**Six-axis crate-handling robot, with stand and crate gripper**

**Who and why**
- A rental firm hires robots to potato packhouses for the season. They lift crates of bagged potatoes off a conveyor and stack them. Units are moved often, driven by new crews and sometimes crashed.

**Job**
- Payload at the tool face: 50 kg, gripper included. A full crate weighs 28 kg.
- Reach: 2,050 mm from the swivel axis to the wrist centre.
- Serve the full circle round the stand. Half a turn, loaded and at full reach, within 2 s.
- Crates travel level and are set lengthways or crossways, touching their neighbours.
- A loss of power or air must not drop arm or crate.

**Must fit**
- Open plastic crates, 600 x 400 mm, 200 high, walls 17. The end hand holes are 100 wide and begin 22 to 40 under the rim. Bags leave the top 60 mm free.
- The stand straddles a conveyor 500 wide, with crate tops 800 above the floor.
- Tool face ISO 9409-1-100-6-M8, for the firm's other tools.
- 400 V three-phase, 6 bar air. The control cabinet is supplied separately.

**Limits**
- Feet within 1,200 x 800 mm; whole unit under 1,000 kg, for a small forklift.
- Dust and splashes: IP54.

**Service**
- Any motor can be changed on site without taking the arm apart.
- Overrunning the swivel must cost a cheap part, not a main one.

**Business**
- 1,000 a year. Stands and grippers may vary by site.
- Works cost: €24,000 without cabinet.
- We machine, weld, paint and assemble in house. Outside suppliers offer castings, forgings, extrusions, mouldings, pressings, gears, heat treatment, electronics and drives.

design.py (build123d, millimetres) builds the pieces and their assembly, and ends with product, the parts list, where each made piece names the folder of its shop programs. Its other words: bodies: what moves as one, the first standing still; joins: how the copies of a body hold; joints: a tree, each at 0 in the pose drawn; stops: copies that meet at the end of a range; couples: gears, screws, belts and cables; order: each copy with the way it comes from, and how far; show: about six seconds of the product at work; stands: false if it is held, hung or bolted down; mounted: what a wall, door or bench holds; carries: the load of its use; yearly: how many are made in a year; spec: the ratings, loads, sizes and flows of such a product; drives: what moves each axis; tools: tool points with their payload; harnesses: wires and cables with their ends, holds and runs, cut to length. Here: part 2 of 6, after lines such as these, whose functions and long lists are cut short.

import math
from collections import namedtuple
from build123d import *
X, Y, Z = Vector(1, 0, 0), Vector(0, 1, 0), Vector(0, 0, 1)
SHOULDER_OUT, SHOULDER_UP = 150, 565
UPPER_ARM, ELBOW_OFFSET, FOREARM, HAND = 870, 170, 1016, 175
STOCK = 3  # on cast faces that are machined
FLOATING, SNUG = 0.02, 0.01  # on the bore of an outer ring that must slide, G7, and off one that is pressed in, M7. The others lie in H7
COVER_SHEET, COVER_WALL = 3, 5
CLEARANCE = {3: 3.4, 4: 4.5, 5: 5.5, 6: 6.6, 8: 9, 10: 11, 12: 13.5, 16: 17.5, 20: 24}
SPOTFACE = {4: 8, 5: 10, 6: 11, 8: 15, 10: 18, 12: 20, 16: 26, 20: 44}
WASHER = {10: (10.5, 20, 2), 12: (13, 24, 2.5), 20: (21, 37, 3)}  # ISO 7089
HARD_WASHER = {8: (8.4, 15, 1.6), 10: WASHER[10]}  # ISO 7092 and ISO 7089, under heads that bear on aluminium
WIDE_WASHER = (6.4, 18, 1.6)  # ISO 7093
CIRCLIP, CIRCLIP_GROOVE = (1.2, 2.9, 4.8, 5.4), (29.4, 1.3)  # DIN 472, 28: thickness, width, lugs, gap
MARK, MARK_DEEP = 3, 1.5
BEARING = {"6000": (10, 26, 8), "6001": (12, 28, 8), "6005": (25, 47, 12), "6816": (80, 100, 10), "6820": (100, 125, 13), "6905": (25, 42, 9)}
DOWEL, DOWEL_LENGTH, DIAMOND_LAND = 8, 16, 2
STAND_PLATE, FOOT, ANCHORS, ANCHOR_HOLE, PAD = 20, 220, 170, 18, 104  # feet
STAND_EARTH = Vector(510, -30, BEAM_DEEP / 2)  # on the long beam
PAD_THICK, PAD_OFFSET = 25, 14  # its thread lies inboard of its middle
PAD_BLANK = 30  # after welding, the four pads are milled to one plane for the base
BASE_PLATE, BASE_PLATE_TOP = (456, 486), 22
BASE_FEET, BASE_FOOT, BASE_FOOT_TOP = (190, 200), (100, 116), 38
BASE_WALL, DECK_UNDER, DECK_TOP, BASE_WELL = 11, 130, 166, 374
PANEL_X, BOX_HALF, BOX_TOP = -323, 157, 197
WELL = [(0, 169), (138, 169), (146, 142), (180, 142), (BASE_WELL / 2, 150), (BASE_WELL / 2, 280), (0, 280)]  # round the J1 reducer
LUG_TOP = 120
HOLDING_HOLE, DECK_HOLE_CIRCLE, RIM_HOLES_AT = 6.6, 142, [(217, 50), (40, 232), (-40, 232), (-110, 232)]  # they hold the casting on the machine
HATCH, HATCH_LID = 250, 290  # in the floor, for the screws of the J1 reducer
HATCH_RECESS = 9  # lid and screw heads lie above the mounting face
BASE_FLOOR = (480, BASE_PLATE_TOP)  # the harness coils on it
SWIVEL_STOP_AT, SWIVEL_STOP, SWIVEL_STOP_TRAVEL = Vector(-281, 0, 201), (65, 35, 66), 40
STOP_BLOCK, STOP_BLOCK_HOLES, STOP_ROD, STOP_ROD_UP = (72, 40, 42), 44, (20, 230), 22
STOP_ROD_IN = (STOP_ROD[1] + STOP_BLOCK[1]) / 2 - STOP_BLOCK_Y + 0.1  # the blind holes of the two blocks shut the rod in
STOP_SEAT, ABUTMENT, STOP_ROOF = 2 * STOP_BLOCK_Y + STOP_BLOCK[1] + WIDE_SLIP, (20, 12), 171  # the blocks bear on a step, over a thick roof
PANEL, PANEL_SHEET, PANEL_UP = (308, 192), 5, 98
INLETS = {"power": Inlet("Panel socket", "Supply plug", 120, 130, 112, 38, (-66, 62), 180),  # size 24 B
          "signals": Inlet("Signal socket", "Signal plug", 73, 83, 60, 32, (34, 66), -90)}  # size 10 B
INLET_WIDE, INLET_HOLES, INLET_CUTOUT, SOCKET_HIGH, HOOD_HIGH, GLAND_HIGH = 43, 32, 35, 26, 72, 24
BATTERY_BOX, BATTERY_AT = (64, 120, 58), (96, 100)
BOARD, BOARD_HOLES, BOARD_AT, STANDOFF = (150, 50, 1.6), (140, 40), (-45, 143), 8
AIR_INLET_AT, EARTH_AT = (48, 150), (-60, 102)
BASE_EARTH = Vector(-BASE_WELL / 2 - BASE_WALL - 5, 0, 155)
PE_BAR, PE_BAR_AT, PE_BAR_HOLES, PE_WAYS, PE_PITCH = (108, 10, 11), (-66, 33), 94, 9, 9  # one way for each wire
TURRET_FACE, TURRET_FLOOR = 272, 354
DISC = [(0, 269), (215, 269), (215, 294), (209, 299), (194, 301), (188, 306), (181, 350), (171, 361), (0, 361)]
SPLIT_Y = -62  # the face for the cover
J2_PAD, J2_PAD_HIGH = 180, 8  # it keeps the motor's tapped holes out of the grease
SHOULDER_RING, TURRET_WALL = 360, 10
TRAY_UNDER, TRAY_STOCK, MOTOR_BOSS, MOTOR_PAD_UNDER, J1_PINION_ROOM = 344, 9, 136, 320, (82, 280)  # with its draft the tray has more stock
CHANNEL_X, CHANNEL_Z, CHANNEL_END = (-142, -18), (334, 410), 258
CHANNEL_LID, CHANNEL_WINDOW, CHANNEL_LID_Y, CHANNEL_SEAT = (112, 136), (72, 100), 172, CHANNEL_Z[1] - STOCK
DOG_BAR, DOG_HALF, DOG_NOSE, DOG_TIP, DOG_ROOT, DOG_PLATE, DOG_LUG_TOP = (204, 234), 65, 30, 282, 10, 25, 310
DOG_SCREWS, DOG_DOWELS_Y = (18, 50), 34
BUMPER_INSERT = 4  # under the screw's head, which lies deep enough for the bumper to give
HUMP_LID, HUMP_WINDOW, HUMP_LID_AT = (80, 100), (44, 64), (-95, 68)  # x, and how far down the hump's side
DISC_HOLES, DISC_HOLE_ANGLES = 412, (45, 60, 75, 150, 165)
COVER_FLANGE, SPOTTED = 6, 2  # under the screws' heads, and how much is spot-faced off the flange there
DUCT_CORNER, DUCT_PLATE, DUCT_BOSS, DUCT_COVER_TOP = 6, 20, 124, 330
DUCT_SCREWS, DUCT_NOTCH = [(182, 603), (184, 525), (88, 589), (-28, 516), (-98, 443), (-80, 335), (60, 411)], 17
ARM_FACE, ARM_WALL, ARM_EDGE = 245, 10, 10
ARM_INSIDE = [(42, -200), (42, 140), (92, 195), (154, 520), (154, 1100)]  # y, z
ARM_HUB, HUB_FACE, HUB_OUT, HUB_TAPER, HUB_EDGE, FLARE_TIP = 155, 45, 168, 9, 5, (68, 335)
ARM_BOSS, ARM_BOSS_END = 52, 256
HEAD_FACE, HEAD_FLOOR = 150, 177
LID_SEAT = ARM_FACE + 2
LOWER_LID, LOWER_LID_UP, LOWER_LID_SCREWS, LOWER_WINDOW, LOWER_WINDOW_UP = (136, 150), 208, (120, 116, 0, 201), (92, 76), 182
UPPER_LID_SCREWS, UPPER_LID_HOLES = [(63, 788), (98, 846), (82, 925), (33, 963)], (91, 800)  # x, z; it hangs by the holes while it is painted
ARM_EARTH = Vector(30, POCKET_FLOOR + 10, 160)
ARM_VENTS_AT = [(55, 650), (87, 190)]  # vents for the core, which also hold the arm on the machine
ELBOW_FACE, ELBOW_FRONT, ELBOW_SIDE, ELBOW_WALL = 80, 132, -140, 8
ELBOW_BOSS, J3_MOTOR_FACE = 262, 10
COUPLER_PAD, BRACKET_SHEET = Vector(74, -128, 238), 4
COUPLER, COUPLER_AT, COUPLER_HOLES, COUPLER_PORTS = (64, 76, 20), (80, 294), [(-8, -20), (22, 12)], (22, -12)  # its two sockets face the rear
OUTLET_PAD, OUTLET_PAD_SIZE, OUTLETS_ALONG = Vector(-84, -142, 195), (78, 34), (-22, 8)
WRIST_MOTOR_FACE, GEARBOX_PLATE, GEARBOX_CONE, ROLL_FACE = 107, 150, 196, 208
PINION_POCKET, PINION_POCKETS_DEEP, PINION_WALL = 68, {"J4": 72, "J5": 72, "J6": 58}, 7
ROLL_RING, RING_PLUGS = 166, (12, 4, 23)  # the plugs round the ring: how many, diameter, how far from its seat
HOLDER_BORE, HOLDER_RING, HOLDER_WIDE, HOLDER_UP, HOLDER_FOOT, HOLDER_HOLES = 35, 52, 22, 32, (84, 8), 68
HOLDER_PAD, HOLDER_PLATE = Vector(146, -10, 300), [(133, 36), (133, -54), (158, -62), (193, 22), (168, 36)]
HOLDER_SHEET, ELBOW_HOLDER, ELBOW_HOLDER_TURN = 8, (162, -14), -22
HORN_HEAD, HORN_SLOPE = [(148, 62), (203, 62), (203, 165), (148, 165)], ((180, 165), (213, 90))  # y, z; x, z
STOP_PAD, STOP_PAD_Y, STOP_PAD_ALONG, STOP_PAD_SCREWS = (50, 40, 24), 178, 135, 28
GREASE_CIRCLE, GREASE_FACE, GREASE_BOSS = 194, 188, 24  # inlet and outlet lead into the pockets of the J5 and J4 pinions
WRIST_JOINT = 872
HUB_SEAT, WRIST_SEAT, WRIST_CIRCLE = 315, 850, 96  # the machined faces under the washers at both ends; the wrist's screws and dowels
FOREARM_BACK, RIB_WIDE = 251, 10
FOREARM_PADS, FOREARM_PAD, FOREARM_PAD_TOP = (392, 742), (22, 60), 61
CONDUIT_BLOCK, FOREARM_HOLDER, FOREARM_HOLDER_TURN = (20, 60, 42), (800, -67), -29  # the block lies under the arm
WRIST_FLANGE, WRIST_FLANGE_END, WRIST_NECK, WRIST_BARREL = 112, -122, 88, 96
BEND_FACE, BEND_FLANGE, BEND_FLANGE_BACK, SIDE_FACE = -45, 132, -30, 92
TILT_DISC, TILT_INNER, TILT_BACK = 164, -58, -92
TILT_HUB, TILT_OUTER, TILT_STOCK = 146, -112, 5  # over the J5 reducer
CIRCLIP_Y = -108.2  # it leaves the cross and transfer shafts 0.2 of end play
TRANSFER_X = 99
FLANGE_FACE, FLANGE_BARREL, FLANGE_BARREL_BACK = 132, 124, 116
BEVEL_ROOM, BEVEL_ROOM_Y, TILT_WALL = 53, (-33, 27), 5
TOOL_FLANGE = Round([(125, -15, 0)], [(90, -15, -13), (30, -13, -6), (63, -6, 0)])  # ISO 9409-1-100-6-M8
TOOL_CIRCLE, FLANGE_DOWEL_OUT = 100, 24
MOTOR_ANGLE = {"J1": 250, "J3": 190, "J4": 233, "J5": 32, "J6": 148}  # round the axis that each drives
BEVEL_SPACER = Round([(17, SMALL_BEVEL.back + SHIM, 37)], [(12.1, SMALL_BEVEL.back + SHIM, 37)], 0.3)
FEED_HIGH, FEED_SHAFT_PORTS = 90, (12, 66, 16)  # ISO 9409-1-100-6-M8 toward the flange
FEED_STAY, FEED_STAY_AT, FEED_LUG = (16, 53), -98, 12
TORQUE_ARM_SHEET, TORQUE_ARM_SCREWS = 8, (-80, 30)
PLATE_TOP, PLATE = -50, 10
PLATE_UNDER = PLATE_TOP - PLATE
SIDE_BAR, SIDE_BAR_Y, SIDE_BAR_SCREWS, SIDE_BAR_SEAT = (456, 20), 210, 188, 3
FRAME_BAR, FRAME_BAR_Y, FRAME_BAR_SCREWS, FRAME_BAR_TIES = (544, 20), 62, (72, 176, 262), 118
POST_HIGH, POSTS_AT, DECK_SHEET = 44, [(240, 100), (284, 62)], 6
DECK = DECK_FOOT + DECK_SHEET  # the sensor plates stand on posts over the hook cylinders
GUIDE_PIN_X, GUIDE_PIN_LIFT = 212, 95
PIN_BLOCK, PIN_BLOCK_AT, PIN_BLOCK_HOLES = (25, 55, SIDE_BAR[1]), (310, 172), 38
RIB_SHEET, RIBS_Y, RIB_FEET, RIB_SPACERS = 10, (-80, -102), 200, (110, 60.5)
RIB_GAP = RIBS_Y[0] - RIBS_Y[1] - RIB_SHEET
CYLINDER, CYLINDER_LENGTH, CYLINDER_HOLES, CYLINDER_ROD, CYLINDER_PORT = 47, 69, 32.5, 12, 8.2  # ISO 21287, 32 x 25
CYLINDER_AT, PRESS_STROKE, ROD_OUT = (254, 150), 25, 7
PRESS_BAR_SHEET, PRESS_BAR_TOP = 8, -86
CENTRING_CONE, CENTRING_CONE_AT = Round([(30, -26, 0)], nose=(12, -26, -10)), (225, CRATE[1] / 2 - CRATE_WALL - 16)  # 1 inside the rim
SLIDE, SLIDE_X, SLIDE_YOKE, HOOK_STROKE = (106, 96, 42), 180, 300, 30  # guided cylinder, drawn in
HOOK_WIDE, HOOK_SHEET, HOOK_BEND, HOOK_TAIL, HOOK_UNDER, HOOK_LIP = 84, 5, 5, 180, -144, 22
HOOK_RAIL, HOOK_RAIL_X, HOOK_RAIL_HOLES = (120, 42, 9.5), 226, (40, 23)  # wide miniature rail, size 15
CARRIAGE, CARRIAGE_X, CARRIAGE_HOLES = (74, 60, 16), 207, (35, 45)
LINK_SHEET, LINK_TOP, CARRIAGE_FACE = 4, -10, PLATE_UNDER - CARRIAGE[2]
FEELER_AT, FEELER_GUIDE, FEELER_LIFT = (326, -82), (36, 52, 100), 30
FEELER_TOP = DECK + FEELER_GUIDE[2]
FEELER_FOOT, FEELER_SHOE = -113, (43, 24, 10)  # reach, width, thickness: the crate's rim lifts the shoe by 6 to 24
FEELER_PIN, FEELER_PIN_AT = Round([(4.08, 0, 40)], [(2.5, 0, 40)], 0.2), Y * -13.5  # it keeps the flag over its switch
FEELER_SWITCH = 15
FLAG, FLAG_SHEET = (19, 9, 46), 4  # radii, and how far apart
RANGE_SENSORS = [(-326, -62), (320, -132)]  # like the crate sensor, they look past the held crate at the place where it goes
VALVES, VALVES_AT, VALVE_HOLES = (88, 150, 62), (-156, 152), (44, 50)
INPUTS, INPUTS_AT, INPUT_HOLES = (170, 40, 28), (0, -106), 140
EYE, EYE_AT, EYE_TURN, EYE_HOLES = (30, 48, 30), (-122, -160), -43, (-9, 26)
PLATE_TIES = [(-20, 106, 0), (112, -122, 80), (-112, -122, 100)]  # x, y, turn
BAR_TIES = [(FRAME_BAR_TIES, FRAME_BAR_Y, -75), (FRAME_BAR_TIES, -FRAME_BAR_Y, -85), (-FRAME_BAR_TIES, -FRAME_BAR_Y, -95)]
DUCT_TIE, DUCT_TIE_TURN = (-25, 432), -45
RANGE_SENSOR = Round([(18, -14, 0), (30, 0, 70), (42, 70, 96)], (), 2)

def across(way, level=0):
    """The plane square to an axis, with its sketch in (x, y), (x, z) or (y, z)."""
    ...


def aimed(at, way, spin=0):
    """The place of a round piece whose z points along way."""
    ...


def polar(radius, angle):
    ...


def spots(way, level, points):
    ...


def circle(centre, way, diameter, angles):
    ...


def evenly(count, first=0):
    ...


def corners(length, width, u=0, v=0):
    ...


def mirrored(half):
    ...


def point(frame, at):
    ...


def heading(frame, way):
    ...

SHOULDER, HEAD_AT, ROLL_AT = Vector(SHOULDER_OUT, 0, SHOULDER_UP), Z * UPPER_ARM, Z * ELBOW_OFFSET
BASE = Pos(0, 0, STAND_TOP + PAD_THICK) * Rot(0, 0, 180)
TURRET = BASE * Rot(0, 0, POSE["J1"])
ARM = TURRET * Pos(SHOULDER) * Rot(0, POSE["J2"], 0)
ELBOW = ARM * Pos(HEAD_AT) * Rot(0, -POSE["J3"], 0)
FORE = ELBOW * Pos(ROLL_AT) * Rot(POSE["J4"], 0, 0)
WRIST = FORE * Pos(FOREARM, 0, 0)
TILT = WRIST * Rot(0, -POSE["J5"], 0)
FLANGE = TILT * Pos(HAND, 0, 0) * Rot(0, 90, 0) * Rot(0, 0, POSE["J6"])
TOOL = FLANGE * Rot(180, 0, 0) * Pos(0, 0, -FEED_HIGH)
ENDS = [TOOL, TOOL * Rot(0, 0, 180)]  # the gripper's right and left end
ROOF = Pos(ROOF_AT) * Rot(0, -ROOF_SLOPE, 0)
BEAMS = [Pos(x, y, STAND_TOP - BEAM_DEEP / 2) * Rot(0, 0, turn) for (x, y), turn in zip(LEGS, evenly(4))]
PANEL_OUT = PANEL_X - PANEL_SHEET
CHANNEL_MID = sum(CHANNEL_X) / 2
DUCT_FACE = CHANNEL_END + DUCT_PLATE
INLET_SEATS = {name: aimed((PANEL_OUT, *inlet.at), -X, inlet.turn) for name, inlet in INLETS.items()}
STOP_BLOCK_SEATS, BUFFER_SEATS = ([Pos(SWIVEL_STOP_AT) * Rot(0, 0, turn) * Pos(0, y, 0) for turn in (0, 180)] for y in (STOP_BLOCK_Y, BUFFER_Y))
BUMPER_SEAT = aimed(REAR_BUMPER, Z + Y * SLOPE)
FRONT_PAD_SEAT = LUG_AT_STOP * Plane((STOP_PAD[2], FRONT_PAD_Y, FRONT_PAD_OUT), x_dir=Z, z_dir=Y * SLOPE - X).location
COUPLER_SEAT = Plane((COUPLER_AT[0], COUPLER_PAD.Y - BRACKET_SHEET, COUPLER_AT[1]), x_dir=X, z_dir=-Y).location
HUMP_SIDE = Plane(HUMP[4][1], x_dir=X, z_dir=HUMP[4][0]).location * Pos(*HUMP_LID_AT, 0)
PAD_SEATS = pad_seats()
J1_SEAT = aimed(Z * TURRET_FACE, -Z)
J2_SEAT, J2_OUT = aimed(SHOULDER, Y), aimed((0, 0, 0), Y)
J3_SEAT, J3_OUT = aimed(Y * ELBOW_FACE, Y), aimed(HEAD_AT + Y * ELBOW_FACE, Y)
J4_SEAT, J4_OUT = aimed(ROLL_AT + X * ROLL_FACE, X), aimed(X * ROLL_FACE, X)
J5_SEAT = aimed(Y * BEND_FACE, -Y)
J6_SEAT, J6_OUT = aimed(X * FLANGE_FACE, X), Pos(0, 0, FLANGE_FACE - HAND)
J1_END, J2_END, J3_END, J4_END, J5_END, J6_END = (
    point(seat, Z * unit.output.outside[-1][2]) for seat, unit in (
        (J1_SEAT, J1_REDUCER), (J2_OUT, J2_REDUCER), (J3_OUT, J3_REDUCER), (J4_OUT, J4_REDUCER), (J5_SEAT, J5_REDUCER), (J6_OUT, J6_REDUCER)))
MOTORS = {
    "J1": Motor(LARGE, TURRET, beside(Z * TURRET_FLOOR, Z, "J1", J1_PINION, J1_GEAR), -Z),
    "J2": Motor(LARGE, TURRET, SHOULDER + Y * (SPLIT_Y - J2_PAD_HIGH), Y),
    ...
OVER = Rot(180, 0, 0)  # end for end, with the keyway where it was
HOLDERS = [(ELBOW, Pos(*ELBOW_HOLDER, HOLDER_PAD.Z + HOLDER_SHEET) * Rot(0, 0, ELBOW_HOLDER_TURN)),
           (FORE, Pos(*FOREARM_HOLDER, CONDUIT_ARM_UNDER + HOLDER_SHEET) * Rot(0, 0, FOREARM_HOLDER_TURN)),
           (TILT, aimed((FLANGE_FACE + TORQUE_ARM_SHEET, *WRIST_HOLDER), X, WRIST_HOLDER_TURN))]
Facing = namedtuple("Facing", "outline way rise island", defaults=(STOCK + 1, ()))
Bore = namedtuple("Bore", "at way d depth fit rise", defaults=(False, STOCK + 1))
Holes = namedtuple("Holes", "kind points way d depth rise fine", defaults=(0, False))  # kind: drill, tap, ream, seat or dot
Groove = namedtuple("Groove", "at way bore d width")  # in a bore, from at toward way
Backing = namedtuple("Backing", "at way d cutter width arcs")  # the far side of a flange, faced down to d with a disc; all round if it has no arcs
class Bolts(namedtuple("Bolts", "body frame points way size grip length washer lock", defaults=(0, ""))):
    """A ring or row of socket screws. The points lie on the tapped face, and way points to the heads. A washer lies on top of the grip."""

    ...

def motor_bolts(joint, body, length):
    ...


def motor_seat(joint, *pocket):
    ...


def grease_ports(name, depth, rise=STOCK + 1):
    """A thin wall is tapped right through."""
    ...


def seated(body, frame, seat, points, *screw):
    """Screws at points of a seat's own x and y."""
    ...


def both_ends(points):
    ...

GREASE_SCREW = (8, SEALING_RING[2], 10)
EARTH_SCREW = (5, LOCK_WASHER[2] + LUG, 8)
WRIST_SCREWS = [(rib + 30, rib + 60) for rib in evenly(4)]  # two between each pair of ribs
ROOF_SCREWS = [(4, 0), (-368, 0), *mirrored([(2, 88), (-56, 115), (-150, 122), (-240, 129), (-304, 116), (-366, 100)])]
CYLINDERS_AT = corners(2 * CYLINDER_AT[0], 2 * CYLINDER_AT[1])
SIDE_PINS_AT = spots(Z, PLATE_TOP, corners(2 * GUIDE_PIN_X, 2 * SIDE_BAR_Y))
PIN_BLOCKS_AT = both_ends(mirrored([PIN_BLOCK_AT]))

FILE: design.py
GUIDE_PINS_AT = SIDE_PINS_AT + spots(Z, PLATE_TOP + PIN_BLOCK[2], PIN_BLOCKS_AT)
RIB_SEATS = [Pos(0, y, PLATE_TOP) * Rot(0, 0, turn) * Pos(0, RIB_SHEET / 2, 0) * Rot(90, 0, 0) for y, turn in zip(RIBS_Y, (180, 0))]
EYE_SEAT = Pos(*EYE_AT, PLATE_UNDER) * Rot(0, 0, EYE_TURN) * Pos(0, 0, -EYE[2])
BOLTS = {
    "base": Bolts("base", BASE, spots(Z, 0, corners(2 * BASE_FEET[0], 2 * BASE_FEET[1])), Z, 20, BASE_FOOT_TOP + WASHER[20][2], 65),
    "J1 output": Bolts("base", BASE, circle(J1_END, Z, 200, evenly(9)), -Z, 16, 28, 55),
    "hatch": Bolts("base", BASE, circle(Z * HATCH_RECESS, Z, HATCH_LID - 18, evenly(8)), -Z, 5, COVER_SHEET, 12),
    "stop blocks": Bolts("base", BASE, [point(seat, X * s * STOP_BLOCK_HOLES / 2) for seat in STOP_BLOCK_SEATS for s in (-1, 1)], Z, 12, 14, 30),
    "panel": Bolts("base", BASE, spots(X, PANEL_X, [*corners(290, 174, 0, PANEL_UP), (0, 11), (0, 185)]), -X, 5, PANEL_SHEET, 12),
    "sockets": Bolts("base", BASE, [point(INLET_SEATS[name], p) for name, inlet in INLETS.items() for p in corners(inlet.holes, INLET_HOLES)], -X, 4, 4, 8),
    "battery box": Bolts("base", BASE, spots(X, PANEL_OUT, [(BATTERY_AT[0], BATTERY_AT[1] + s * 66) for s in (-1, 1)]), -X, 4, 4, 8),
    "board": Bolts("base", BASE, spots(X, PANEL_OUT + STANDOFF, corners(*BOARD_HOLES, *BOARD_AT)), X, 3, BOARD[2], 6),
    "earth": Bolts("base", BASE, spots(X, PANEL_OUT, [EARTH_AT]), -X, *EARTH_SCREW),
    "stand earth": Bolts("base", BEAMS[0], [STAND_EARTH], Z, *EARTH_SCREW),
    "PE bar": Bolts("base", BASE, spots(X, PANEL_X, [(PE_BAR_AT[0] + s * PE_BAR_HOLES / 2, PE_BAR_AT[1]) for s in (-1, 1)]), X, 5, PE_BAR[2], 16),
    "base earth": Bolts("base", BASE, [BASE_EARTH], -X, *EARTH_SCREW),
    "arm earth": Bolts("upper arm", ARM, [ARM_EARTH], Y, *EARTH_SCREW),
    "J1 case": Bolts("turret", TURRET, circle(Z * TURRET_FACE, Z, 324, evenly(18, MOTOR_ANGLE["J1"])[1:]), -Z, 12, 30, 50),
    "dog": Bolts("turret", TURRET, spots(Z, TURRET_FACE, mirrored([(sum(DOG_BAR) / 2, y) for y in DOG_SCREWS])), -Z, 12, DOG_PLATE, 45),
    "J1 motor": motor_bolts("J1", "turret", 35),
    "J2 motor": motor_bolts("J2", "turret", 35),
    "J2 case": Bolts("turret", TURRET, circle(SHOULDER, Y, 304, evenly(16, 11.25)), Y, 12, 25, 45),
    "J1 grease": Bolts("turret", TURRET, circle(Z * TURRET_FLOOR, Z, 230, (55, 302)), Z, *GREASE_SCREW),
    "J2 grease": Bolts("turret", TURRET, circle(SHOULDER + Y * SPLIT_Y, Y, 230, (180, 285)), -Y, *GREASE_SCREW),
    "bumper": seated("turret", TURRET, BUMPER_SEAT, [(0, 0)], 8, BUMPER_INSERT, 16)._replace(lock="thread lock"),
    "front pad": seated("turret", TURRET, FRONT_PAD_SEAT, both_ends([(STOP_PAD_SCREWS / 2, 0)]), 5, 2, 12),
    "hump lid": seated("turret", TURRET, HUMP_SIDE, corners(HUMP_LID[0] - 16, HUMP_LID[1] - 16), 5, COVER_SHEET, 12),
    "cover side": Bolts("turret", TURRET, spots(Y, SPLIT_Y, [(-212, 480), (-186, 630), (-132, 642), (-78, 655), (-24, 667), (150, 681), (269, 480)]),
                        -Y, 6, COVER_FLANGE, 16),
    "cover foot": Bolts("turret", TURRET, spots(Z, TURRET_FLOOR, [(-216, -170), (-60, -304), (70, -335), (160, -335)]), Z, 6, COVER_FLANGE, 16),
    "channel lid": Bolts("turret", TURRET, spots(Z, CHANNEL_SEAT, corners(96, 120, CHANNEL_MID, CHANNEL_LID_Y)), Z, 5, COVER_SHEET, 12),
    "duct plate": Bolts("turret", TURRET, spots(Y, CHANNEL_END, corners(102, 36, CHANNEL_MID, 372)), Y, 8, 11, 25),
    "duct cover": Bolts("turret", TURRET, spots(Y, DUCT_FACE, DUCT_SCREWS), Y, 6, COVER_FLANGE, 16),
    "J2 output": Bolts("upper arm", ARM, circle(J2_END, Y, 196, [a + b for a in (25, 155, 270) for b in (-20, 0, 20)]), Y, 16, 33, 55),
    "J3 output": Bolts("upper arm", ARM, circle(J3_END, Y, 140, evenly(9, 10)), Y, 12, 20, 40),
    "lower lid": Bolts("upper arm", ARM, spots(Y, LID_SEAT, corners(*LOWER_LID_SCREWS)), Y, 5, COVER_SHEET, 12),
    "upper lid": Bolts("upper arm", ARM, spots(Y, LID_SEAT, [(s * x, z) for x, z in UPPER_LID_SCREWS for s in (-1, 1)]), Y, 5, COVER_SHEET, 12),
    "J3 case": Bolts("elbow", ELBOW, circle(Y * ELBOW_FACE, Y, 228, evenly(10, MOTOR_ANGLE["J3"] + 18)), Y, 10, 56, 75),
    "J3 motor": motor_bolts("J3", "elbow", 30),
    "J3 grease": Bolts("elbow", ELBOW, circle(Y * (J3_MOTOR_FACE + STOCK), Y, 136, (85, 275)), -Y, *GREASE_SCREW),
    "gear housing": Bolts("elbow", ELBOW, spots(X, ELBOW_FRONT, [(62, 271), (-68, 270), (-10, 272), (-82, 44), (-5, 44), (94, 100)]), X, 10, 18, 40,
                          HARD_WASHER[10][2]),
    "J4 case": Bolts("elbow", ELBOW, circle(ROLL_AT + X * ROLL_FACE, X, 146, (83, 97, 189, 282, 314, 346)), -X, 8, 58, 75, HARD_WASHER[8][2]),
    **{f"{side} pad": seated("elbow", ELBOW, seat, both_ends([(STOP_PAD_SCREWS / 2, 0)]), 5, 2, 12) for side, seat in zip(("lower", "upper"), PAD_SEATS)},
    "J4 motor": motor_bolts("J4", "elbow", 20),
    "J5 motor": motor_bolts("J5", "elbow", 20),
    "J6 motor": motor_bolts("J6", "elbow", 20),
    "J4 grease": Bolts("elbow", ELBOW, circle(ROLL_AT + X * GREASE_FACE, X, GREASE_CIRCLE, [MOTOR_ANGLE["J5"], MOTOR_ANGLE["J4"]]), X, *GREASE_SCREW),
    "elbow cover": Bolts("elbow", ELBOW, [point(ROOF, p) for p in ROOF_SCREWS], heading(ROOF, Z), 6, COVER_WALL, 16),
    "motor cover": Bolts("elbow", ELBOW, spots(Y, ELBOW_SIDE, [*corners(238, 130, -66, 1), *corners(130, 224, -66, 1)]), -Y, 6, COVER_FLANGE, 16),
    "bracket": Bolts("elbow", ELBOW, [COUPLER_PAD + X * s * 20 for s in (-1, 1)], -Y, 6, BRACKET_SHEET, 16),
    "coupler": seated("elbow", ELBOW, COUPLER_SEAT, COUPLER_HOLES, 5, COUPLER[2] - BRACKET_SHEET, 20),
    "holder plate": Bolts("elbow", ELBOW, spots(Z, HOLDER_PAD.Z, [(HOLDER_PAD.X, y) for y in (4, 24)]), Z, 6, HOLDER_SHEET, 16),
    "elbow holder": Bolts("elbow", ELBOW, [point(HOLDERS[0][1], Y * s * HOLDER_HOLES / 2) for s in (-1, 1)], Z, 6, HOLDER_FOOT[1], 14),
    "J4 output": Bolts("forearm", FORE, circle(J4_END, X, 140, evenly(12, 15)), X, 8, HUB_SEAT - J4_END.X, 60, HARD_WASHER[8][2]),
    "wrist": Bolts("forearm", FORE, circle(X * WRIST_JOINT, X, WRIST_CIRCLE, [a for pair in WRIST_SCREWS for a in pair]), -X, 8, WRIST_JOINT - WRIST_SEAT, 35,
                   HARD_WASHER[8][2]),
    "conduit arm": Bolts("forearm", FORE, spots(Z, FOREARM_PAD_TOP, [(FOREARM_PADS[1], s * 20) for s in (-1, 1)]), Z, 6, CONDUIT_BLOCK[2] + HOLDER_SHEET, 60),
    "forearm holder": Bolts("forearm", FORE, [point(HOLDERS[1][1], Y * s * HOLDER_HOLES / 2) for s in (-1, 1)], Z, 6, HOLDER_FOOT[1], 16),
    "J5 case": Bolts("forearm", WRIST, circle(Y * BEND_FACE, Y, 118, range(-120, 121, 30)), Y, 6, 14, 25),
    "J5 grease": Bolts("forearm", WRIST, spots(Z, 1 - WRIST_BARREL / 2, [(0, -5), (0, 30)]), -Z, *GREASE_SCREW),
    "side cover": Bolts("forearm", WRIST, circle(Y * SIDE_FACE, Y, 82, evenly(6)), Y, 5, 8, 16),
    "J5 output": Bolts("wrist", TILT, circle(J5_END, Y, 108, evenly(10, 18)), -Y, 6, 7, 16),
    "gear cover": Bolts("wrist", TILT, spots(Y, TILT_OUTER, mirrored([(-25, 25), (20, 35.5), (72, 35.5), (TRANSFER_X + 16, 32)])), -Y, 5, 15, 25),
    "J6 case": Bolts("wrist", TILT, circle(X * FLANGE_FACE, X, 108, evenly(8, 22.5)), X, 6, 19, 30),
    "J6 output": Bolts("gripper", FLANGE, circle(J6_END, Z, 77, evenly(12, 15)), Z, 6, 6, 16),
    "torque arm": Bolts("wrist", TILT, spots(X, FLANGE_FACE, mirrored([TORQUE_ARM_SCREWS])), X, 6, TORQUE_ARM_SHEET, 20),
    "stay": Bolts("wrist", TILT, spots(X, FLANGE_FACE + TORQUE_ARM_SHEET, [(FEED_STAY_AT, 0)]), X, 6, FEED_STAY[1], 60),
    "wrist holder": seated("wrist", *HOLDERS[2], mirrored([(0, HOLDER_HOLES / 2)]), 6, HOLDER_FOOT[1], 16),
    "feed-through": Bolts("gripper", TOOL, circle(Z * FEED_HIGH, Z, TOOL_CIRCLE, evenly(6, 30)), -Z, 8, 22, 35),
    "tool": Bolts("gripper", TOOL, circle((0, 0, 0), Z, TOOL_CIRCLE, evenly(6)), -Z, 8, -PLATE_UNDER, 75),
    "side bars": Bolts("gripper", TOOL, spots(Z, PLATE_UNDER, corners(2 * SIDE_BAR_SCREWS, 2 * SIDE_BAR_Y)), -Z, 6, SIDE_BAR[1] - SIDE_BAR_SEAT, 25),
    "frame bars": Bolts("gripper", TOOL, spots(Z, PLATE_UNDER, corners(2 * FRAME_BAR_SCREWS[0], 2 * FRAME_BAR_Y)), Z, 8, PLATE, 25),
    "end plates": Bolts("gripper", TOOL, spots(Z, PLATE_UNDER, both_ends(mirrored([(x, FRAME_BAR_Y) for x in FRAME_BAR_SCREWS[1:]]))), Z, 6, PLATE, 25),
    "posts": Bolts("gripper", TOOL, spots(Z, PLATE_TOP, both_ends(mirrored(POSTS_AT))), Z, 6, DECK - PLATE_TOP, 60),
    "pin blocks": Bolts("gripper", TOOL, spots(Z, PLATE_TOP, [(x, y + s * PIN_BLOCK_HOLES / 2) for x, y in PIN_BLOCKS_AT for s in (-1, 1)]), Z, 5, PIN_BLOCK[2], 30),
    **{f"rib spacer {n}": seated("gripper", TOOL, seat, [(*RIB_SPACERS, -RIB_GAP)], 5, RIB_GAP + RIB_SHEET, 30) for n, seat in enumerate(RIB_SEATS, 1)},
    **{f"pin {n}": Bolts(f"pin {n}", TOOL, [at], Z, 6, WIDE_WASHER[2], 16) for n, at in enumerate(GUIDE_PINS_AT, 1)},
    "rails": Bolts("gripper", TOOL, spots(Z, PLATE_UNDER, both_ends([(HOOK_RAIL_X + k * HOOK_RAIL_HOLES[0], s * HOOK_RAIL_HOLES[1] / 2)
                                                                    for k in (-1, 0, 1) for s in (-1, 1)])), Z, 4, 5.5, 12),
    "ribs": Bolts("gripper", TOOL, spots(Z, PLATE_TOP, [(s * RIB_FEET, y) for y in RIBS_Y for s in (-1, 1)]), -Z, 5, PLATE, 25),
    "cylinders": Bolts("gripper", TOOL, spots(Z, PLATE_TOP, [p for at in CYLINDERS_AT for p in corners(CYLINDER_HOLES, CYLINDER_HOLES, *at)]),
                       -Z, 6, PLATE, 20),
    "slides": Bolts("gripper", TOOL, spots(Z, PLATE_TOP, both_ends(corners(70, 74, SLIDE_X + SLIDE[0] / 2))), -Z, 6, PLATE, 20),
    "feeler guides": Bolts("gripper", TOOL, spots(Z, DECK, both_ends([(FEELER_AT[0], FEELER_AT[1] + s * 18) for s in (-1, 1)])), -Z, 5, DECK_SHEET, 20),
    "valves": Bolts("gripper", TOOL, spots(Z, PLATE_TOP, corners(*VALVE_HOLES, *VALVES_AT)), -Z, 6, PLATE, 20),
    "inputs": Bolts("gripper", TOOL, spots(Z, PLATE_TOP, [(INPUTS_AT[0] + s * INPUT_HOLES / 2, INPUTS_AT[1]) for s in (-1, 1)]), -Z, 6, PLATE, 20),
    "eye": seated("gripper", TOOL, EYE_SEAT, [(EYE_HOLES[0], s * EYE_HOLES[1] / 2, EYE[2]) for s in (-1, 1)], 5, PLATE, 20),
    "plate ties": Bolts("gripper", TOOL, spots(Z, PLATE_TOP, [tie[:2] for tie in PLATE_TIES]), Z, 4, 2, 8),
    "bar ties": Bolts("gripper", TOOL, spots(Z, PLATE_UNDER, [tie[:2] for tie in BAR_TIES]), Z, 4, 2, 8),
    "duct tie": Bolts("turret", TURRET, spots(Y, DUCT_FACE, [DUCT_TIE]), Y, 4, 2, 8),
    "crate sensor": Bolts("gripper", TOOL, spots(Z, PLATE_UNDER, [(s * 7, -SIDE_BAR_Y) for s in (-1, 1)]), -Z, 5, SIDE_BAR[1], 30),

    **{f"{side} {name}": Bolts(f"{side} {body}", end, *screws) for side, end in zip(("right", "left"), ENDS) for name, body, *screws in (
        ("link", "hook", spots(X, SLIDE_YOKE, corners(60, 20, 0, PLATE_TOP + SLIDE[2] / 2)), X, 6, LINK_SHEET, 16),
        ("hook", "hook", spots(Z, CARRIAGE_FACE, corners(*CARRIAGE_HOLES, CARRIAGE_X)), -Z, 4, LINK_SHEET + HOOK_SHEET, 14),
        ("press", "press", spots(Z, PLATE_TOP - ROD_OUT, mirrored([CYLINDER_AT])), -Z, 8, PLATE_TOP - ROD_OUT - PRESS_BAR_TOP + PRESS_BAR_SHEET, 50),
        ("cones", "press", spots(Z, PRESS_BAR_TOP - PRESS_BAR_SHEET, mirrored([CENTRING_CONE_AT])), Z, 6, PRESS_BAR_SHEET, 25),
        ("feeler", "feeler", spots(Z, FEELER_TOP, [FEELER_AT]), Z, 6, FLAG_SHEET, 16),
        ("shoe", "feeler", spots(Z, FEELER_FOOT, [FEELER_AT]), -Z, 6, 3.5, 16))},
}
EARTHS = {name: bolts for name, bolts in BOLTS.items() if "earth" in name}
WASHED = {name: bolts for name, bolts in BOLTS.items() if bolts.washer}
GREASE_PORTS = {name: bolts for name, bolts in BOLTS.items() if "grease" in name}
DOG_DOWELS = spots(Z, TURRET_FACE, mirrored([(sum(DOG_BAR) / 2, DOG_DOWELS_Y)]))
GEARBOX_DOWELS = spots(X, ELBOW_FRONT, [(-45, 44), (40, 272)])
TOOL_DOWEL, ADAPTER_DOWEL, FLANGE_DOWEL = X * TOOL_CIRCLE / 2, Vector(*polar(TOOL_CIRCLE / 2, 15)), J6_END + X * FLANGE_DOWEL_OUT
WRIST_DOWELS = circle(X * WRIST_JOINT, X, WRIST_CIRCLE, (0, 90))
OUTLETS = [OUTLET_PAD + X * x for x in OUTLETS_ALONG]
LIFTING_EYES = spots(Z, LUG_TOP - 2, mirrored([(104, 220), (-268, 212)]))


def zero_mark(at, way):
    return Holes("dot", [Vector(at)], way, MARK, MARK_DEEP, 1)


# Each axis is at zero where the dots on its two links line up. They give the motor's turn, and the encoder the rest
BEND_MARK = Rot(0, -15, 0)
ZERO_MARKS = {
    "Base": [zero_mark((0, 197.5, 255), Y)], "Turret": [zero_mark((0, DISC[1][0], 282), Y), zero_mark((SHOULDER_OUT + SHOULDER_RING / 2 + 0.4, -16, SHOULDER_UP), X)],
    "Upper arm": [zero_mark((ARM_HUB - 0.8, 56, 0), X), zero_mark((-110, 164, UPPER_ARM), -X)], "Elbow casing": [zero_mark((-ELBOW_BOSS / 2, 75, 0), -X)],
    "Gear housing": [zero_mark(ROLL_AT + (202, 0, ROLL_RING / 2), Z)], "Forearm": [zero_mark((272, 0, ROLL_RING / 2), Z)],
    "Wrist body": [zero_mark(point(BEND_MARK, (0, -39, BEND_FLANGE / 2)), heading(BEND_MARK, Z))],
    "Tilting housing": [zero_mark(point(BEND_MARK, (0, -68, TILT_DISC / 2)), heading(BEND_MARK, Z)), zero_mark((124, 0, FLANGE_BARREL / 2), Z)],
    "Tool flange": [zero_mark((-TOOL_FLANGE.outside[0][0] / 2, 0, -7.5), -X)],
}
JIG_HOLES = {**ZERO_MARKS, **{piece: [*ZERO_MARKS[piece], *[BOLTS[name].tapped(*depth) for name, *depth in taps]] for piece, taps in (
    ("Base", [("base earth",)]), ("Turret", [("front pad",), ("bumper",), ("hump lid", 13)]), ("Upper arm", [("arm earth",)]))}}


def pad_face(seat, rise):
    """The seat of a stop pad, right across the horn's head."""
    side = heading(seat, Y).Y
    return Facing([point(seat, p) for p in corners(200, 120, 0, side * (HORN_HEAD[0][0] - 2 - STOP_PAD_Y + 60))], heading(seat, Z), rise)


DECK_HOLES = Holes("drill", circle(Z * WELL[0][1], Z, DECK_HOLE_CIRCLE, evenly(9, 20)), Z, HOLDING_HOLE, 44)  # the reducer covers them
RIM_HOLES = Holes("drill", spots(Z, BASE_PLATE_TOP, mirrored(RIM_HOLES_AT)), Z, HOLDING_HOLE, 27)
ARM_VENTS = [Holes("drill", spots(Y, y, [(-x, z), (x, z)]), way, HOLDING_HOLE, depth) for (x, z), y, way, depth in (
    (ARM_VENTS_AT[0], ARM_FACE, Y, 16), (ARM_VENTS_AT[1], HUB_OUT, Y, 85), (ARM_VENTS_AT[0], ARM_INSIDE[-1][0], -Y, 16))]

BASE_CUTS = [
    Facing(spots(Z, 0, corners(760, 680, -40)), -Z), Bore(Vector(), -Z, HATCH_LID + 4, HATCH_RECESS),
    Bore(Z * DECK_UNDER, -Z, 104, 0), Bore(Z * DECK_UNDER, -Z, 90, 37, True), BOLTS["J1 output"].seats(6), BOLTS["hatch"].tapped(BASE_FLOOR[1] - HATCH_RECESS + 2),
    Bore(Z * DECK_TOP, Z, 280, 0), Bore(Z * DECK_TOP, Z, 260, DECK_TOP - J1_END.Z, True), BOLTS["J1 output"].drilled_back(),
    Holes("seat", [p + Z * BASE_FOOT_TOP for p in BOLTS["base"].points], Z, SPOTFACE[20], 0, STOCK + 1), BOLTS["base"].drilled_back(),
    Holes("seat", LIFTING_EYES, Z, 26, 0, STOCK), Holes("tap", LIFTING_EYES, Z, 12, 22),
    Facing(spots(Z, SWIVEL_STOP_AT.Z, corners(124, STOP_SEAT, SWIVEL_STOP_AT.X)), Z, ABUTMENT[1] + 1), BOLTS["stop blocks"].tapped(),
    Facing(spots(X, PANEL_X, corners(440, 320, 0, PANEL_UP)), -X), BOLTS["panel"].tapped(),
]
DOG_HOLES = Holes("tap", circle(Z * TURRET_FACE, Z, DISC_HOLES, DISC_HOLE_ANGLES), -Z, 8, 32)
J2_ISLAND = spots(Y, SPLIT_Y, corners(J2_PAD, J2_PAD, SHOULDER_OUT, SHOULDER_UP))
TRAY_EDGE = SPLIT_Y - J2_PAD_HIGH - STOCK - 1  # under the pad the tray is finished from the side
TURRET_CUTS = [
    Facing(spots(Z, TURRET_FACE, corners(560, 540)), -Z), Bore(Z * TURRET_FACE, -Z, 290, 6, True), Bore(Z * TURRET_FACE, -Z, 268, 53),
    Bore(Z * 325, -Z, 125, 13, True), Bore(Z * 338, -Z, 116, 1), Bore(Z * 339, -Z, 100, 10, True), Bore(Z * 349, -Z, 86, 10),
    BOLTS["J1 case"].tapped(), DOG_HOLES, BOLTS["dog"].tapped(), Holes("ream", DOG_DOWELS, -Z, DOWEL, 9),
    Facing(spots(Z, TURRET_FLOOR, corners(720, 380, 30, TRAY_EDGE - 190)), Z, TRAY_STOCK + 1),
    *motor_seat("J1"), BOLTS["cover foot"].tapped(16), *grease_ports("J1 grease", 31),
    Facing(spots(Y, SPLIT_Y, corners(760, 480, 60, TURRET_FLOOR + 240)), -Y, SPLIT_Y - TRAY_EDGE + 0.5, J2_ISLAND),
    Facing(spots(Y, MOTORS["J2"].at.Y, corners(J2_PAD + 90, J2_PAD + 20, SHOULDER_OUT, SHOULDER_UP)), -Y),
    *motor_seat("J2", 60, 34 + J2_PAD_HIGH), BOLTS["cover side"].tapped(), *grease_ports("J2 grease", 26)[1:],
    Bore(SHOULDER, Y, 330, 0, rise=42), Bore(SHOULDER, Y, 284, 38, True), BOLTS["J2 case"].tapped(),
    Facing(spots(Y, CHANNEL_END, corners(220, 170, CHANNEL_MID, 370)), Y), BOLTS["duct plate"].tapped(),
    Facing(spots(Z, CHANNEL_SEAT, corners(160, 190, CHANNEL_MID, CHANNEL_LID_Y + 18)), Z, 7.5), BOLTS["channel lid"].tapped(),
]
DOG_CUTS = [BOLTS["dog"].drilled(), Holes("ream", DOG_DOWELS, Z, DOWEL, DOG_PLATE + 1)]
TURRET_COVER_CUTS = [
    Facing(spots(Z, TURRET_FLOOR, corners(640, 420, 30, -200)), -Z), BOLTS["cover foot"].drilled_back(),
    Facing(spots(Y, SPLIT_Y, corners(640, 460, 30, 520)), Y), BOLTS["cover side"].drilled_back(),
]
DUCT_COVER_CUTS = [Facing(spots(Y, DUCT_FACE, corners(480, 420, 32, 476)), -Y), BOLTS["duct cover"].drilled_back(STOCK), BOLTS["duct cover"].seats()]
DUCT_PLATE_CUTS = [Bore(SHOULDER + Y * DUCT_FACE, Y, 80, DUCT_PLATE + 0.5, True, 0), BOLTS["duct plate"].seats(9),
                   BOLTS["duct plate"].drilled(), BOLTS["duct cover"].tapped(), BOLTS["duct tie"].tapped()]
ARM_CUTS = [
    Bore(Y * HUB_FACE, -Y, 350, 0), Bore(Y * HUB_FACE, -Y, 230, J2_END.Y - HUB_FACE, True), BOLTS["J2 output"].drilled_back(3),
    Bore(HEAD_AT + Y * HEAD_FACE, -Y, 240, 0), Bore(HEAD_AT + Y * HEAD_FACE, -Y, 180, J3_END.Y - HEAD_FACE, True),
    Bore(J3_END, -Y, 66, 24, True), BOLTS["J3 output"].drilled_back(3),
    Facing(spots(Y, LID_SEAT, corners(220, 200, 0, LOWER_LID_UP)), Y), Facing(spots(Y, LID_SEAT, corners(300, 320, 0, UPPER_ARM)), Y),
    Bore(Y * ARM_BOSS_END, Y, 130, 0), Bore(Y * ARM_BOSS_END, Y, 86, 18), Bore(HEAD_AT + Y * (HEAD_FLOOR - 2), Y, 164, 0),
    BOLTS["J2 output"].seats(), BOLTS["lower lid"].tapped(), BOLTS["upper lid"].tapped(),
]
ELBOW_CUTS = [
    Bore(Y * ELBOW_FACE, Y, 256, 0, rise=40), Bore(Y * ELBOW_FACE, Y, 200, 5.5, True), Bore(Y * ELBOW_FACE, Y, 168, 45),
    Bore(Y * 35, Y, 100 - SNUG, 10, True), Bore(Y * 25, Y, 93, 1), Bore(Y * 24, Y, 80, 8, True), Bore(Y * 16, Y, 64, 10), BOLTS["J3 case"].tapped(),
    Facing(spots(Y, ELBOW_SIDE, corners(340, 290, -66, -14)), -Y), BOLTS["motor cover"].tapped(),
    Facing(spots(Y, J3_MOTOR_FACE, corners(140, 140, MOTORS["J3"].at.X, MOTORS["J3"].at.Z)), -Y), *motor_seat("J3", 52, 60),
    *grease_ports("J3 grease", 24),
    Facing(spots(Y, COUPLER_PAD.Y, corners(84, 100, COUPLER_PAD.X, COUPLER_PAD.Z + 20)), -Y), BOLTS["bracket"].tapped(17),
    Holes("seat", OUTLETS, -Y, 26, 0, STOCK + 1), Holes("tap", OUTLETS, -Y, 16, 21, fine=True),
    Facing(spots(X, ELBOW_FRONT, corners(340, 380, 0, 160)), X), BOLTS["gear housing"].tapped(), Holes("ream", GEARBOX_DOWELS, X, DOWEL, 9),
    Facing([point(ROOF, p) for p in corners(520, 400, -180)], heading(ROOF, Z)), BOLTS["elbow cover"].tapped(),
]
GEAR_HOUSING_CUTS = [
    Bore(ROLL_AT + X * ROLL_FACE, X, 190, 0), Bore(ROLL_AT + X * ROLL_FACE, X, 120, 7, True), Bore(ROLL_AT + X * ROLL_FACE, X, 100, 82),
    Bore(ROLL_AT + X * 126, X, BEARING["6000"][1] + FLOATING, 9, True), Bore(ROLL_AT + X * 117, X, 22, 1),
    BOLTS["gear housing"].seats(40), BOLTS["J4 case"].drilled_back(), *grease_ports("J4 grease", 16, 12),
    Facing(spots(X, WRIST_MOTOR_FACE, corners(320, 300, 0, 160)), -X),
    *[cut for joint, deep in PINION_POCKETS_DEEP.items() for cut in motor_seat(joint, PINION_POCKET, deep)],
    BOLTS["J4 case"].seats(GEARBOX_PLATE - WRIST_MOTOR_FACE + 1), BOLTS["gear housing"].drilled_back(), Holes("ream", GEARBOX_DOWELS, -X, DOWEL, 9),
    pad_face(PAD_SEATS[1], 20), BOLTS["upper pad"].tapped(),
    Facing(spots(Z, HOLDER_PAD.Z, corners(90, 160, HOLDER_PAD.X, HOLDER_PAD.Y)), Z), BOLTS["holder plate"].tapped(),
    pad_face(PAD_SEATS[0], 36), BOLTS["lower pad"].tapped(),
]
FOREARM_CUTS = [
    Bore(X * FOREARM_BACK, -X, 190, 0), Bore(X * FOREARM_BACK, -X, 156, J4_END.X - FOREARM_BACK, True), BOLTS["J4 output"].drilled_back(STOCK + 1),
    Backing(X * HUB_SEAT, -X, 123, 80, 8, ()),
    Bore(X * WRIST_JOINT, X, 136, 0), Bore(X * WRIST_JOINT, X, 80, 8, True), BOLTS["wrist"].drilled_back(STOCK + 1), Holes("ream", WRIST_DOWELS, X, DOWEL, 9),
    Backing(X * WRIST_SEAT, X, 79, 50, 5, WRIST_SCREWS),
    *[Facing(spots(Z, FOREARM_PAD_TOP, corners(70, 130, x)), Z) for x in FOREARM_PADS],
    Holes("tap", spots(Z, FOREARM_PAD_TOP, [(FOREARM_PADS[0], s * 20) for s in (-1, 1)]), Z, 6, 7), BOLTS["conduit arm"].tapped(),
]
WRIST_BACK = WRIST_JOINT - FOREARM
WRIST_BODY_CUTS = [
    Bore(Y * BEND_FACE, -Y, 150, 0), Bore(Y * BEND_FACE, -Y, 90, 5.5, True), Bore(Y * BEND_FACE, -Y, 78, 86), BOLTS["J5 case"].drilled_back(2),
    Bore(Y * SIDE_FACE, Y, 120, 0), Bore(Y * SIDE_FACE, Y, 56, 55, True), BOLTS["side cover"].tapped(), BOLTS["J5 case"].seats(),
    Bore(X * WRIST_BACK, -X, 136, 0), Bore(X * WRIST_BACK, -X, 75, 92, True), BOLTS["wrist"].seen_from(Pos(FOREARM, 0, 0)).tapped(),
    Holes("ream", [p - X * FOREARM for p in WRIST_DOWELS], -X, DOWEL, 9), *grease_ports("J5 grease", 12),
]
TILT_VENTS = Holes("drill", [p - Y * (STOCK + 1) for p in BOLTS["gear cover"].points[2::3]], -Y, 4.2, 57.5)  # these two tapping holes go through
TRANSFER_MOUTH = Vector(TRANSFER_X, TILT_OUTER, 0)
CIRCLIPS_AT = [Vector(x, CIRCLIP_Y, 0) for x in (0, TRANSFER_X)]
TILT_SEAT = [Bore(Y * (TILT_INNER - 14), Y, 127, 20), Bore(Y * (TILT_INNER - 34), Y, 124, 6)]  # the lead-in is on the reducer's pilot
TILT_CUTS = [
    Facing(spots(Y, TILT_OUTER, corners(320, 260, 26)), -Y, TILT_STOCK + 1), Bore(Y * TILT_OUTER, -Y, 28, 16, True),
    Bore(TRANSFER_MOUTH, -Y, 28, -TILT_OUTER - BEVEL_SPACER.outside[0][2], True), Bore(TRANSFER_MOUTH, -Y, 24, BEVEL_ROOM_Y[0] - TILT_OUTER + 1),
    *[Groove(at, -Y, 28, *CIRCLIP_GROOVE) for at in CIRCLIPS_AT], Holes("ream", [Vector(TRANSFER_X / 2, TILT_OUTER, 0)], -Y, 10, 18),
    BOLTS["J5 output"].seats(7), BOLTS["J5 output"].drilled(), BOLTS["gear cover"].tapped(),
    Bore(Y * TILT_INNER, Y, 138, 14, rise=92),
    Bore(X * FLANGE_FACE, X, 250, 0), Bore(X * FLANGE_FACE, X, 96, 14.5, True), BOLTS["J6 case"].tapped(), BOLTS["torque arm"].tapped(),
]
GEAR_COVER_CUTS = [Facing(spots(Y, TILT_OUTER, corners(260, 160, TRANSFER_X / 2)), Y), BOLTS["gear cover"].drilled_back(), BOLTS["gear cover"].seats(8)]
SIDE_COVER_CUTS = [BOLTS["side cover"].seen_from(aimed((0, 0, 0), Y)).drilled()]
TOOL_FLANGE_CUTS = [BOLTS["J6 output"].seats(7), BOLTS["J6 output"].drilled(), BOLTS["feed-through"].seen_from(Pos(0, 0, FEED_HIGH) * OVER).tapped(18),
                    Holes("ream", [TOOL_DOWEL], Z, DOWEL, 9), Holes("ream", [FLANGE_DOWEL + Z * 7], Z, DOWEL, 9)]
ADAPTER_CUTS = [Holes("drill", BOLTS["tool"].points, Z, CLEARANCE[8], 1 - PLATE_TOP), Holes("ream", [ADAPTER_DOWEL], Z, DOWEL, 9),
                Holes("drill", circle((0, 0, 0), Z, 90, evenly(6, 30)[1:]), Z, 20, 1 - PLATE_TOP),  # to save weight
                Holes("ream", [ADAPTER_DOWEL + Z * PLATE_TOP], -Z, DOWEL, 9)]
TORQUE_ARM_CUTS = [BOLTS[name].tapped(TORQUE_ARM_SHEET + 3) for name in ("stay", "wrist holder")]


def right_end(name):
    """The screws of a joint that lie at the gripper's right end."""
    return BOLTS[name]._replace(points=[p for p in BOLTS[name].points if p.X > 0])


def through_plate(bolts):
    return Holes("drill", [Vector(p.X, p.Y, PLATE_TOP) for p in bolts.points], Z, CLEARANCE[bolts.size], PLATE + 1)


PLATE_CUTS = [
    Bore(Z * PLATE_TOP, Z, 63, PLATE + 0.5, True, 0), Holes("ream", [ADAPTER_DOWEL + Z * PLATE_TOP], Z, DOWEL, PLATE + 1),
    *[through_plate(BOLTS[name]) for name in ("tool", "frame bars", "valves", "inputs", "eye")], Holes("drill", SIDE_PINS_AT, Z, 14.5, PLATE + 1),
    Holes("tap", [p + Z * PLATE for p in BOLTS["side bars"].points], Z, 6, PLATE + 3), BOLTS["plate ties"].tapped(PLATE + 3),
]
END_PLATE_CUTS = [
    *[through_plate(right_end(name)) for name in ("end plates", "rails", "cylinders", "slides")], right_end("rails").seats(5),
    Holes("drill", spots(Z, PLATE_TOP, mirrored([(RIB_FEET, y) for y in RIBS_Y])), Z, CLEARANCE[5], PLATE + 1),  # one plate serves both ends
    Holes("drill", spots(Z, PLATE_TOP, mirrored([CYLINDER_AT])), Z, 20, PLATE + 1), Holes("drill", spots(Z, PLATE_TOP, mirrored([PIN_BLOCK_AT])), Z, 14.5, PLATE + 1),
    *[right_end(name).tapped(PLATE + 3) for name in ("posts", "pin blocks")],
]
SENSOR_PLATE_CUTS = [Holes("tap", spots(Z, DECK, [at for at in both_ends(RANGE_SENSORS) if at[0] > 0]), Z, RANGE_SENSOR.outside[0][0], DECK_SHEET + 3, fine=True)]
SIDE_BAR_CUTS = [Holes("drill", [X * s * SIDE_BAR_SCREWS for s in (-1, 1)], Z, CLEARANCE[6], SIDE_BAR[1] + 1),
                 Holes("seat", spots(Z, SIDE_BAR_SEAT - SIDE_BAR[1], [(s * SIDE_BAR_SCREWS, 0) for s in (-1, 1)]), -Z, SPOTFACE[6], 0, SIDE_BAR_SEAT + 1),
                 Holes("ream", [X * s * GUIDE_PIN_X for s in (-1, 1)], Z, 14, SIDE_BAR[1] + 1),
                 Holes("drill", [X * p.X for p in BOLTS["crate sensor"].points], Z, CLEARANCE[5], SIDE_BAR[1] + 1)]
FRAME_BAR_CUTS = [Holes("tap", [X * s * x for x in places for s in (-1, 1)], Z, size, depth)
                  for places, size, depth in ((FRAME_BAR_SCREWS[:1], 8, FRAME_BAR[1] + 3), (FRAME_BAR_SCREWS[1:], 6, FRAME_BAR[1] + 3), ([FRAME_BAR_TIES], 4, 8))]
PIN_BLOCK_CUTS = [Holes("ream", [Z * PIN_BLOCK[2]], Z, 14, PIN_BLOCK[2] + 1),
                  Holes("drill", spots(Z, PIN_BLOCK[2], mirrored([(0, PIN_BLOCK_HOLES / 2)])), Z, CLEARANCE[5], PIN_BLOCK[2] + 1)]
GUIDE_PIN_CUTS = [Holes("tap", [Z * PLATE_TOP], Z, 6, 17)]
CENTRING_CONE_CUTS = [Holes("tap", [Vector()], Z, 6, 19)]
SHOE_SCREW = BOLTS["right shoe"].seen_from(Pos(*FEELER_AT, 0))
FEELER_SHOE_CUTS = [SHOE_SCREW.seats(7), SHOE_SCREW.drilled()]
STOP_BLOCK_SCREWS = BOLTS["stop blocks"]._replace(points=BOLTS["stop blocks"].points[:2]).seen_from(STOP_BLOCK_SEATS[0])
STOP_BLOCK_CUTS = [STOP_BLOCK_SCREWS.seats(STOP_BLOCK[2] - STOP_BLOCK_SCREWS.grip + 1), STOP_BLOCK_SCREWS.drilled(), Holes("ream", [Vector(0, -STOP_BLOCK[1] / 2, STOP_ROD_UP)], -Y, STOP_ROD[0], STOP_ROD_IN)]
SWIVEL_STOP_CUTS = [Holes("ream", [Vector(0, SWIVEL_STOP[1] / 2, STOP_ROD_UP)], Y, STOP_ROD[0] + 0.1, SWIVEL_STOP[1] + 1)]
RIB_CUTS = [Holes("tap", [Vector(s * RIB_FEET, 0, RIB_SHEET / 2) for s in (-1, 1)], -Y, 5, 17)]
RIB_HOLES = [Holes("drill", [Vector(*RIB_SPACERS, RIB_SHEET)], Z, CLEARANCE[5], RIB_SHEET + 1),  # the ribs stand back to back, and each screws into the other
             Holes("tap", [Vector(-RIB_SPACERS[0], RIB_SPACERS[1], RIB_SHEET)], Z, 5, RIB_SHEET + 3)]
FEELER_CUTS = [Holes("tap", [Z * FEELER_TOP], Z, 6, 14), SHOE_SCREW.tapped()]
FEELER_SWITCH_AT = Vector(0, FEELER_GUIDE[1] / 2, FEELER_GUIDE[2] - 22)
FEELER_GUIDE_CUTS = [Holes("ream", [Z * FEELER_GUIDE[2]], Z, 16, FEELER_GUIDE[2] + 1), Holes("drill", [FEELER_PIN_AT + Z * FEELER_GUIDE[2]], Z, 4.5, 38),
                     Holes("tap", [p - Vector(*FEELER_AT, DECK) for p in BOLTS["feeler guides"].points[:2]], -Z, 5, 17),
                     Holes("tap", [FEELER_SWITCH_AT], Y, 5, 12)]
FLAG_CUTS = [Holes("ream", [FEELER_PIN_AT + Z * FLAG_SHEET], Z, 4, FLAG_SHEET + 2)]
FEELERS = [TOOL * Pos(*at, 0) for at in both_ends([FEELER_AT])]
BOLTS["feeler switches"] = Bolts("gripper", TOOL, [p + FEELER_SWITCH_AT for p in spots(Z, DECK, both_ends([FEELER_AT]))], Y, 5, FEELER_SWITCH, 25)
LONG_BEAM_CUTS = [BOLTS["stand earth"].tapped()]
PAD_CUTS = [Holes("tap", [Z * PAD_BLANK], Z, 20, PAD_BLANK + 6)]
PAD_FACING = [Facing(spots(Z, PAD_THICK, corners(2 * PAD, 2 * PAD)), Z, PAD_BLANK - PAD_THICK + 1)]
PANEL_CUTS = [BOLTS[name].tapped(PANEL_SHEET + 3) for name in ("sockets", "battery box", "earth", "PE bar")] + [
    Holes("ream", spots(X, PANEL_OUT, corners(*BOARD_HOLES, *BOARD_AT)), -X, 4.2, PANEL_SHEET + 2)]
ROOF_BOLTS = BOLTS["elbow cover"].seen_from(ROOF)._replace(way=Z)
ELBOW_COVER_CUTS = [Facing(spots(Z, 0, corners(520, 400, -180)), -Z), ROOF_BOLTS.drilled_back(SPOTTED + 1), ROOF_BOLTS.seats()]
MOTOR_COVER_CUTS = [Facing(spots(Y, ELBOW_SIDE, corners(380, 360, -66)), Y), BOLTS["motor cover"].drilled_back(SPOTTED + 1), BOLTS["motor cover"].seats()]
BRACKET_CUTS = [BOLTS["coupler"].tapped(BRACKET_SHEET + 3)]
HOLDER_PLATE_CUTS, CONDUIT_ARM_CUTS = ([BOLTS[name].tapped(HOLDER_SHEET + 3)] for name in ("elbow holder", "forearm holder"))
CONDUIT_BLOCK_CUTS = [BOLTS["conduit arm"]._replace(grip=CONDUIT_BLOCK[2]).drilled()]
ALONG_X = [aimed((0, 0, 0), X)]


def own(name, place, count=None):
    """The first screws of a joint, seen from the bought unit that they go into."""
    bolts = BOLTS[name]
    return bolts._replace(points=bolts.points[:count]).seen_from(place)


VALVES_SEAT, INPUTS_SEAT = (Pos(*at, PLATE_TOP) for at in (VALVES_AT, INPUTS_AT))
CRATE_SENSOR_SEAT = Pos(0, 24 - SIDE_BAR_Y, PLATE_UNDER)
UNIT_THREADS = {
    "J1 reducer output": own("J1 output", J1_SEAT),
    "J2 reducer output": own("J2 output", J2_OUT), "J3 reducer output": own("J3 output", J3_OUT),
    "J4 reducer case": own("J4 case", J4_SEAT), "J4 reducer output": own("J4 output", J4_OUT),
    "J5 reducer case": own("J5 case", J5_SEAT), "J5 reducer output": own("J5 output", J5_SEAT), "J6 reducer output": own("J6 output", J6_OUT),
    "Feed-through shaft": BOLTS["tool"],
    "Press cylinder": own("cylinders", Pos(*CYLINDERS_AT[0], PLATE_TOP), 4), "Press piston": own("right press", Pos(*CYLINDER_AT, PLATE_TOP), 1),
    "Hook cylinder": own("slides", Location(), 4), "Hook yoke": own("right link", Location()),
    "Hook rail": own("rails", Location(), 6), "Hook carriage": own("right hook", Location()),
    "Valve terminal": own("valves", VALVES_SEAT), "Input module": own("inputs", INPUTS_SEAT),
    "Photo eye": own("eye", EYE_SEAT), "Crate sensor": own("crate sensor", CRATE_SENSOR_SEAT),
}


# ======== Features, each of which works on the part being built
LOW, HIGH = (Align.CENTER, Align.CENTER, Align.MIN), (Align.CENTER, Align.CENTER, Align.MAX)
CUT = Mode.SUBTRACT


def outline(plane, points, corner=0, inset=0):
    with BuildSketch(plane) as sketch:
        turning = sum(a[0] * b[1] - a[1] * b[0] for a, b in zip(points, [*points[1:], points[0]]))
        Polygon(*(points if turning > 0 else points[::-1]), align=None)
        if inset:
            offset(amount=-inset, kind=Kind.INTERSECTION)
        if corner:
            fillet(sketch.vertices(), corner)
    return sketch.sketch


def prism(way, points, start, end, corner=0, inset=0, mode=Mode.ADD):
    extrude(outline(across(way, start), points, corner, inset), end - start, dir=way, mode=mode)
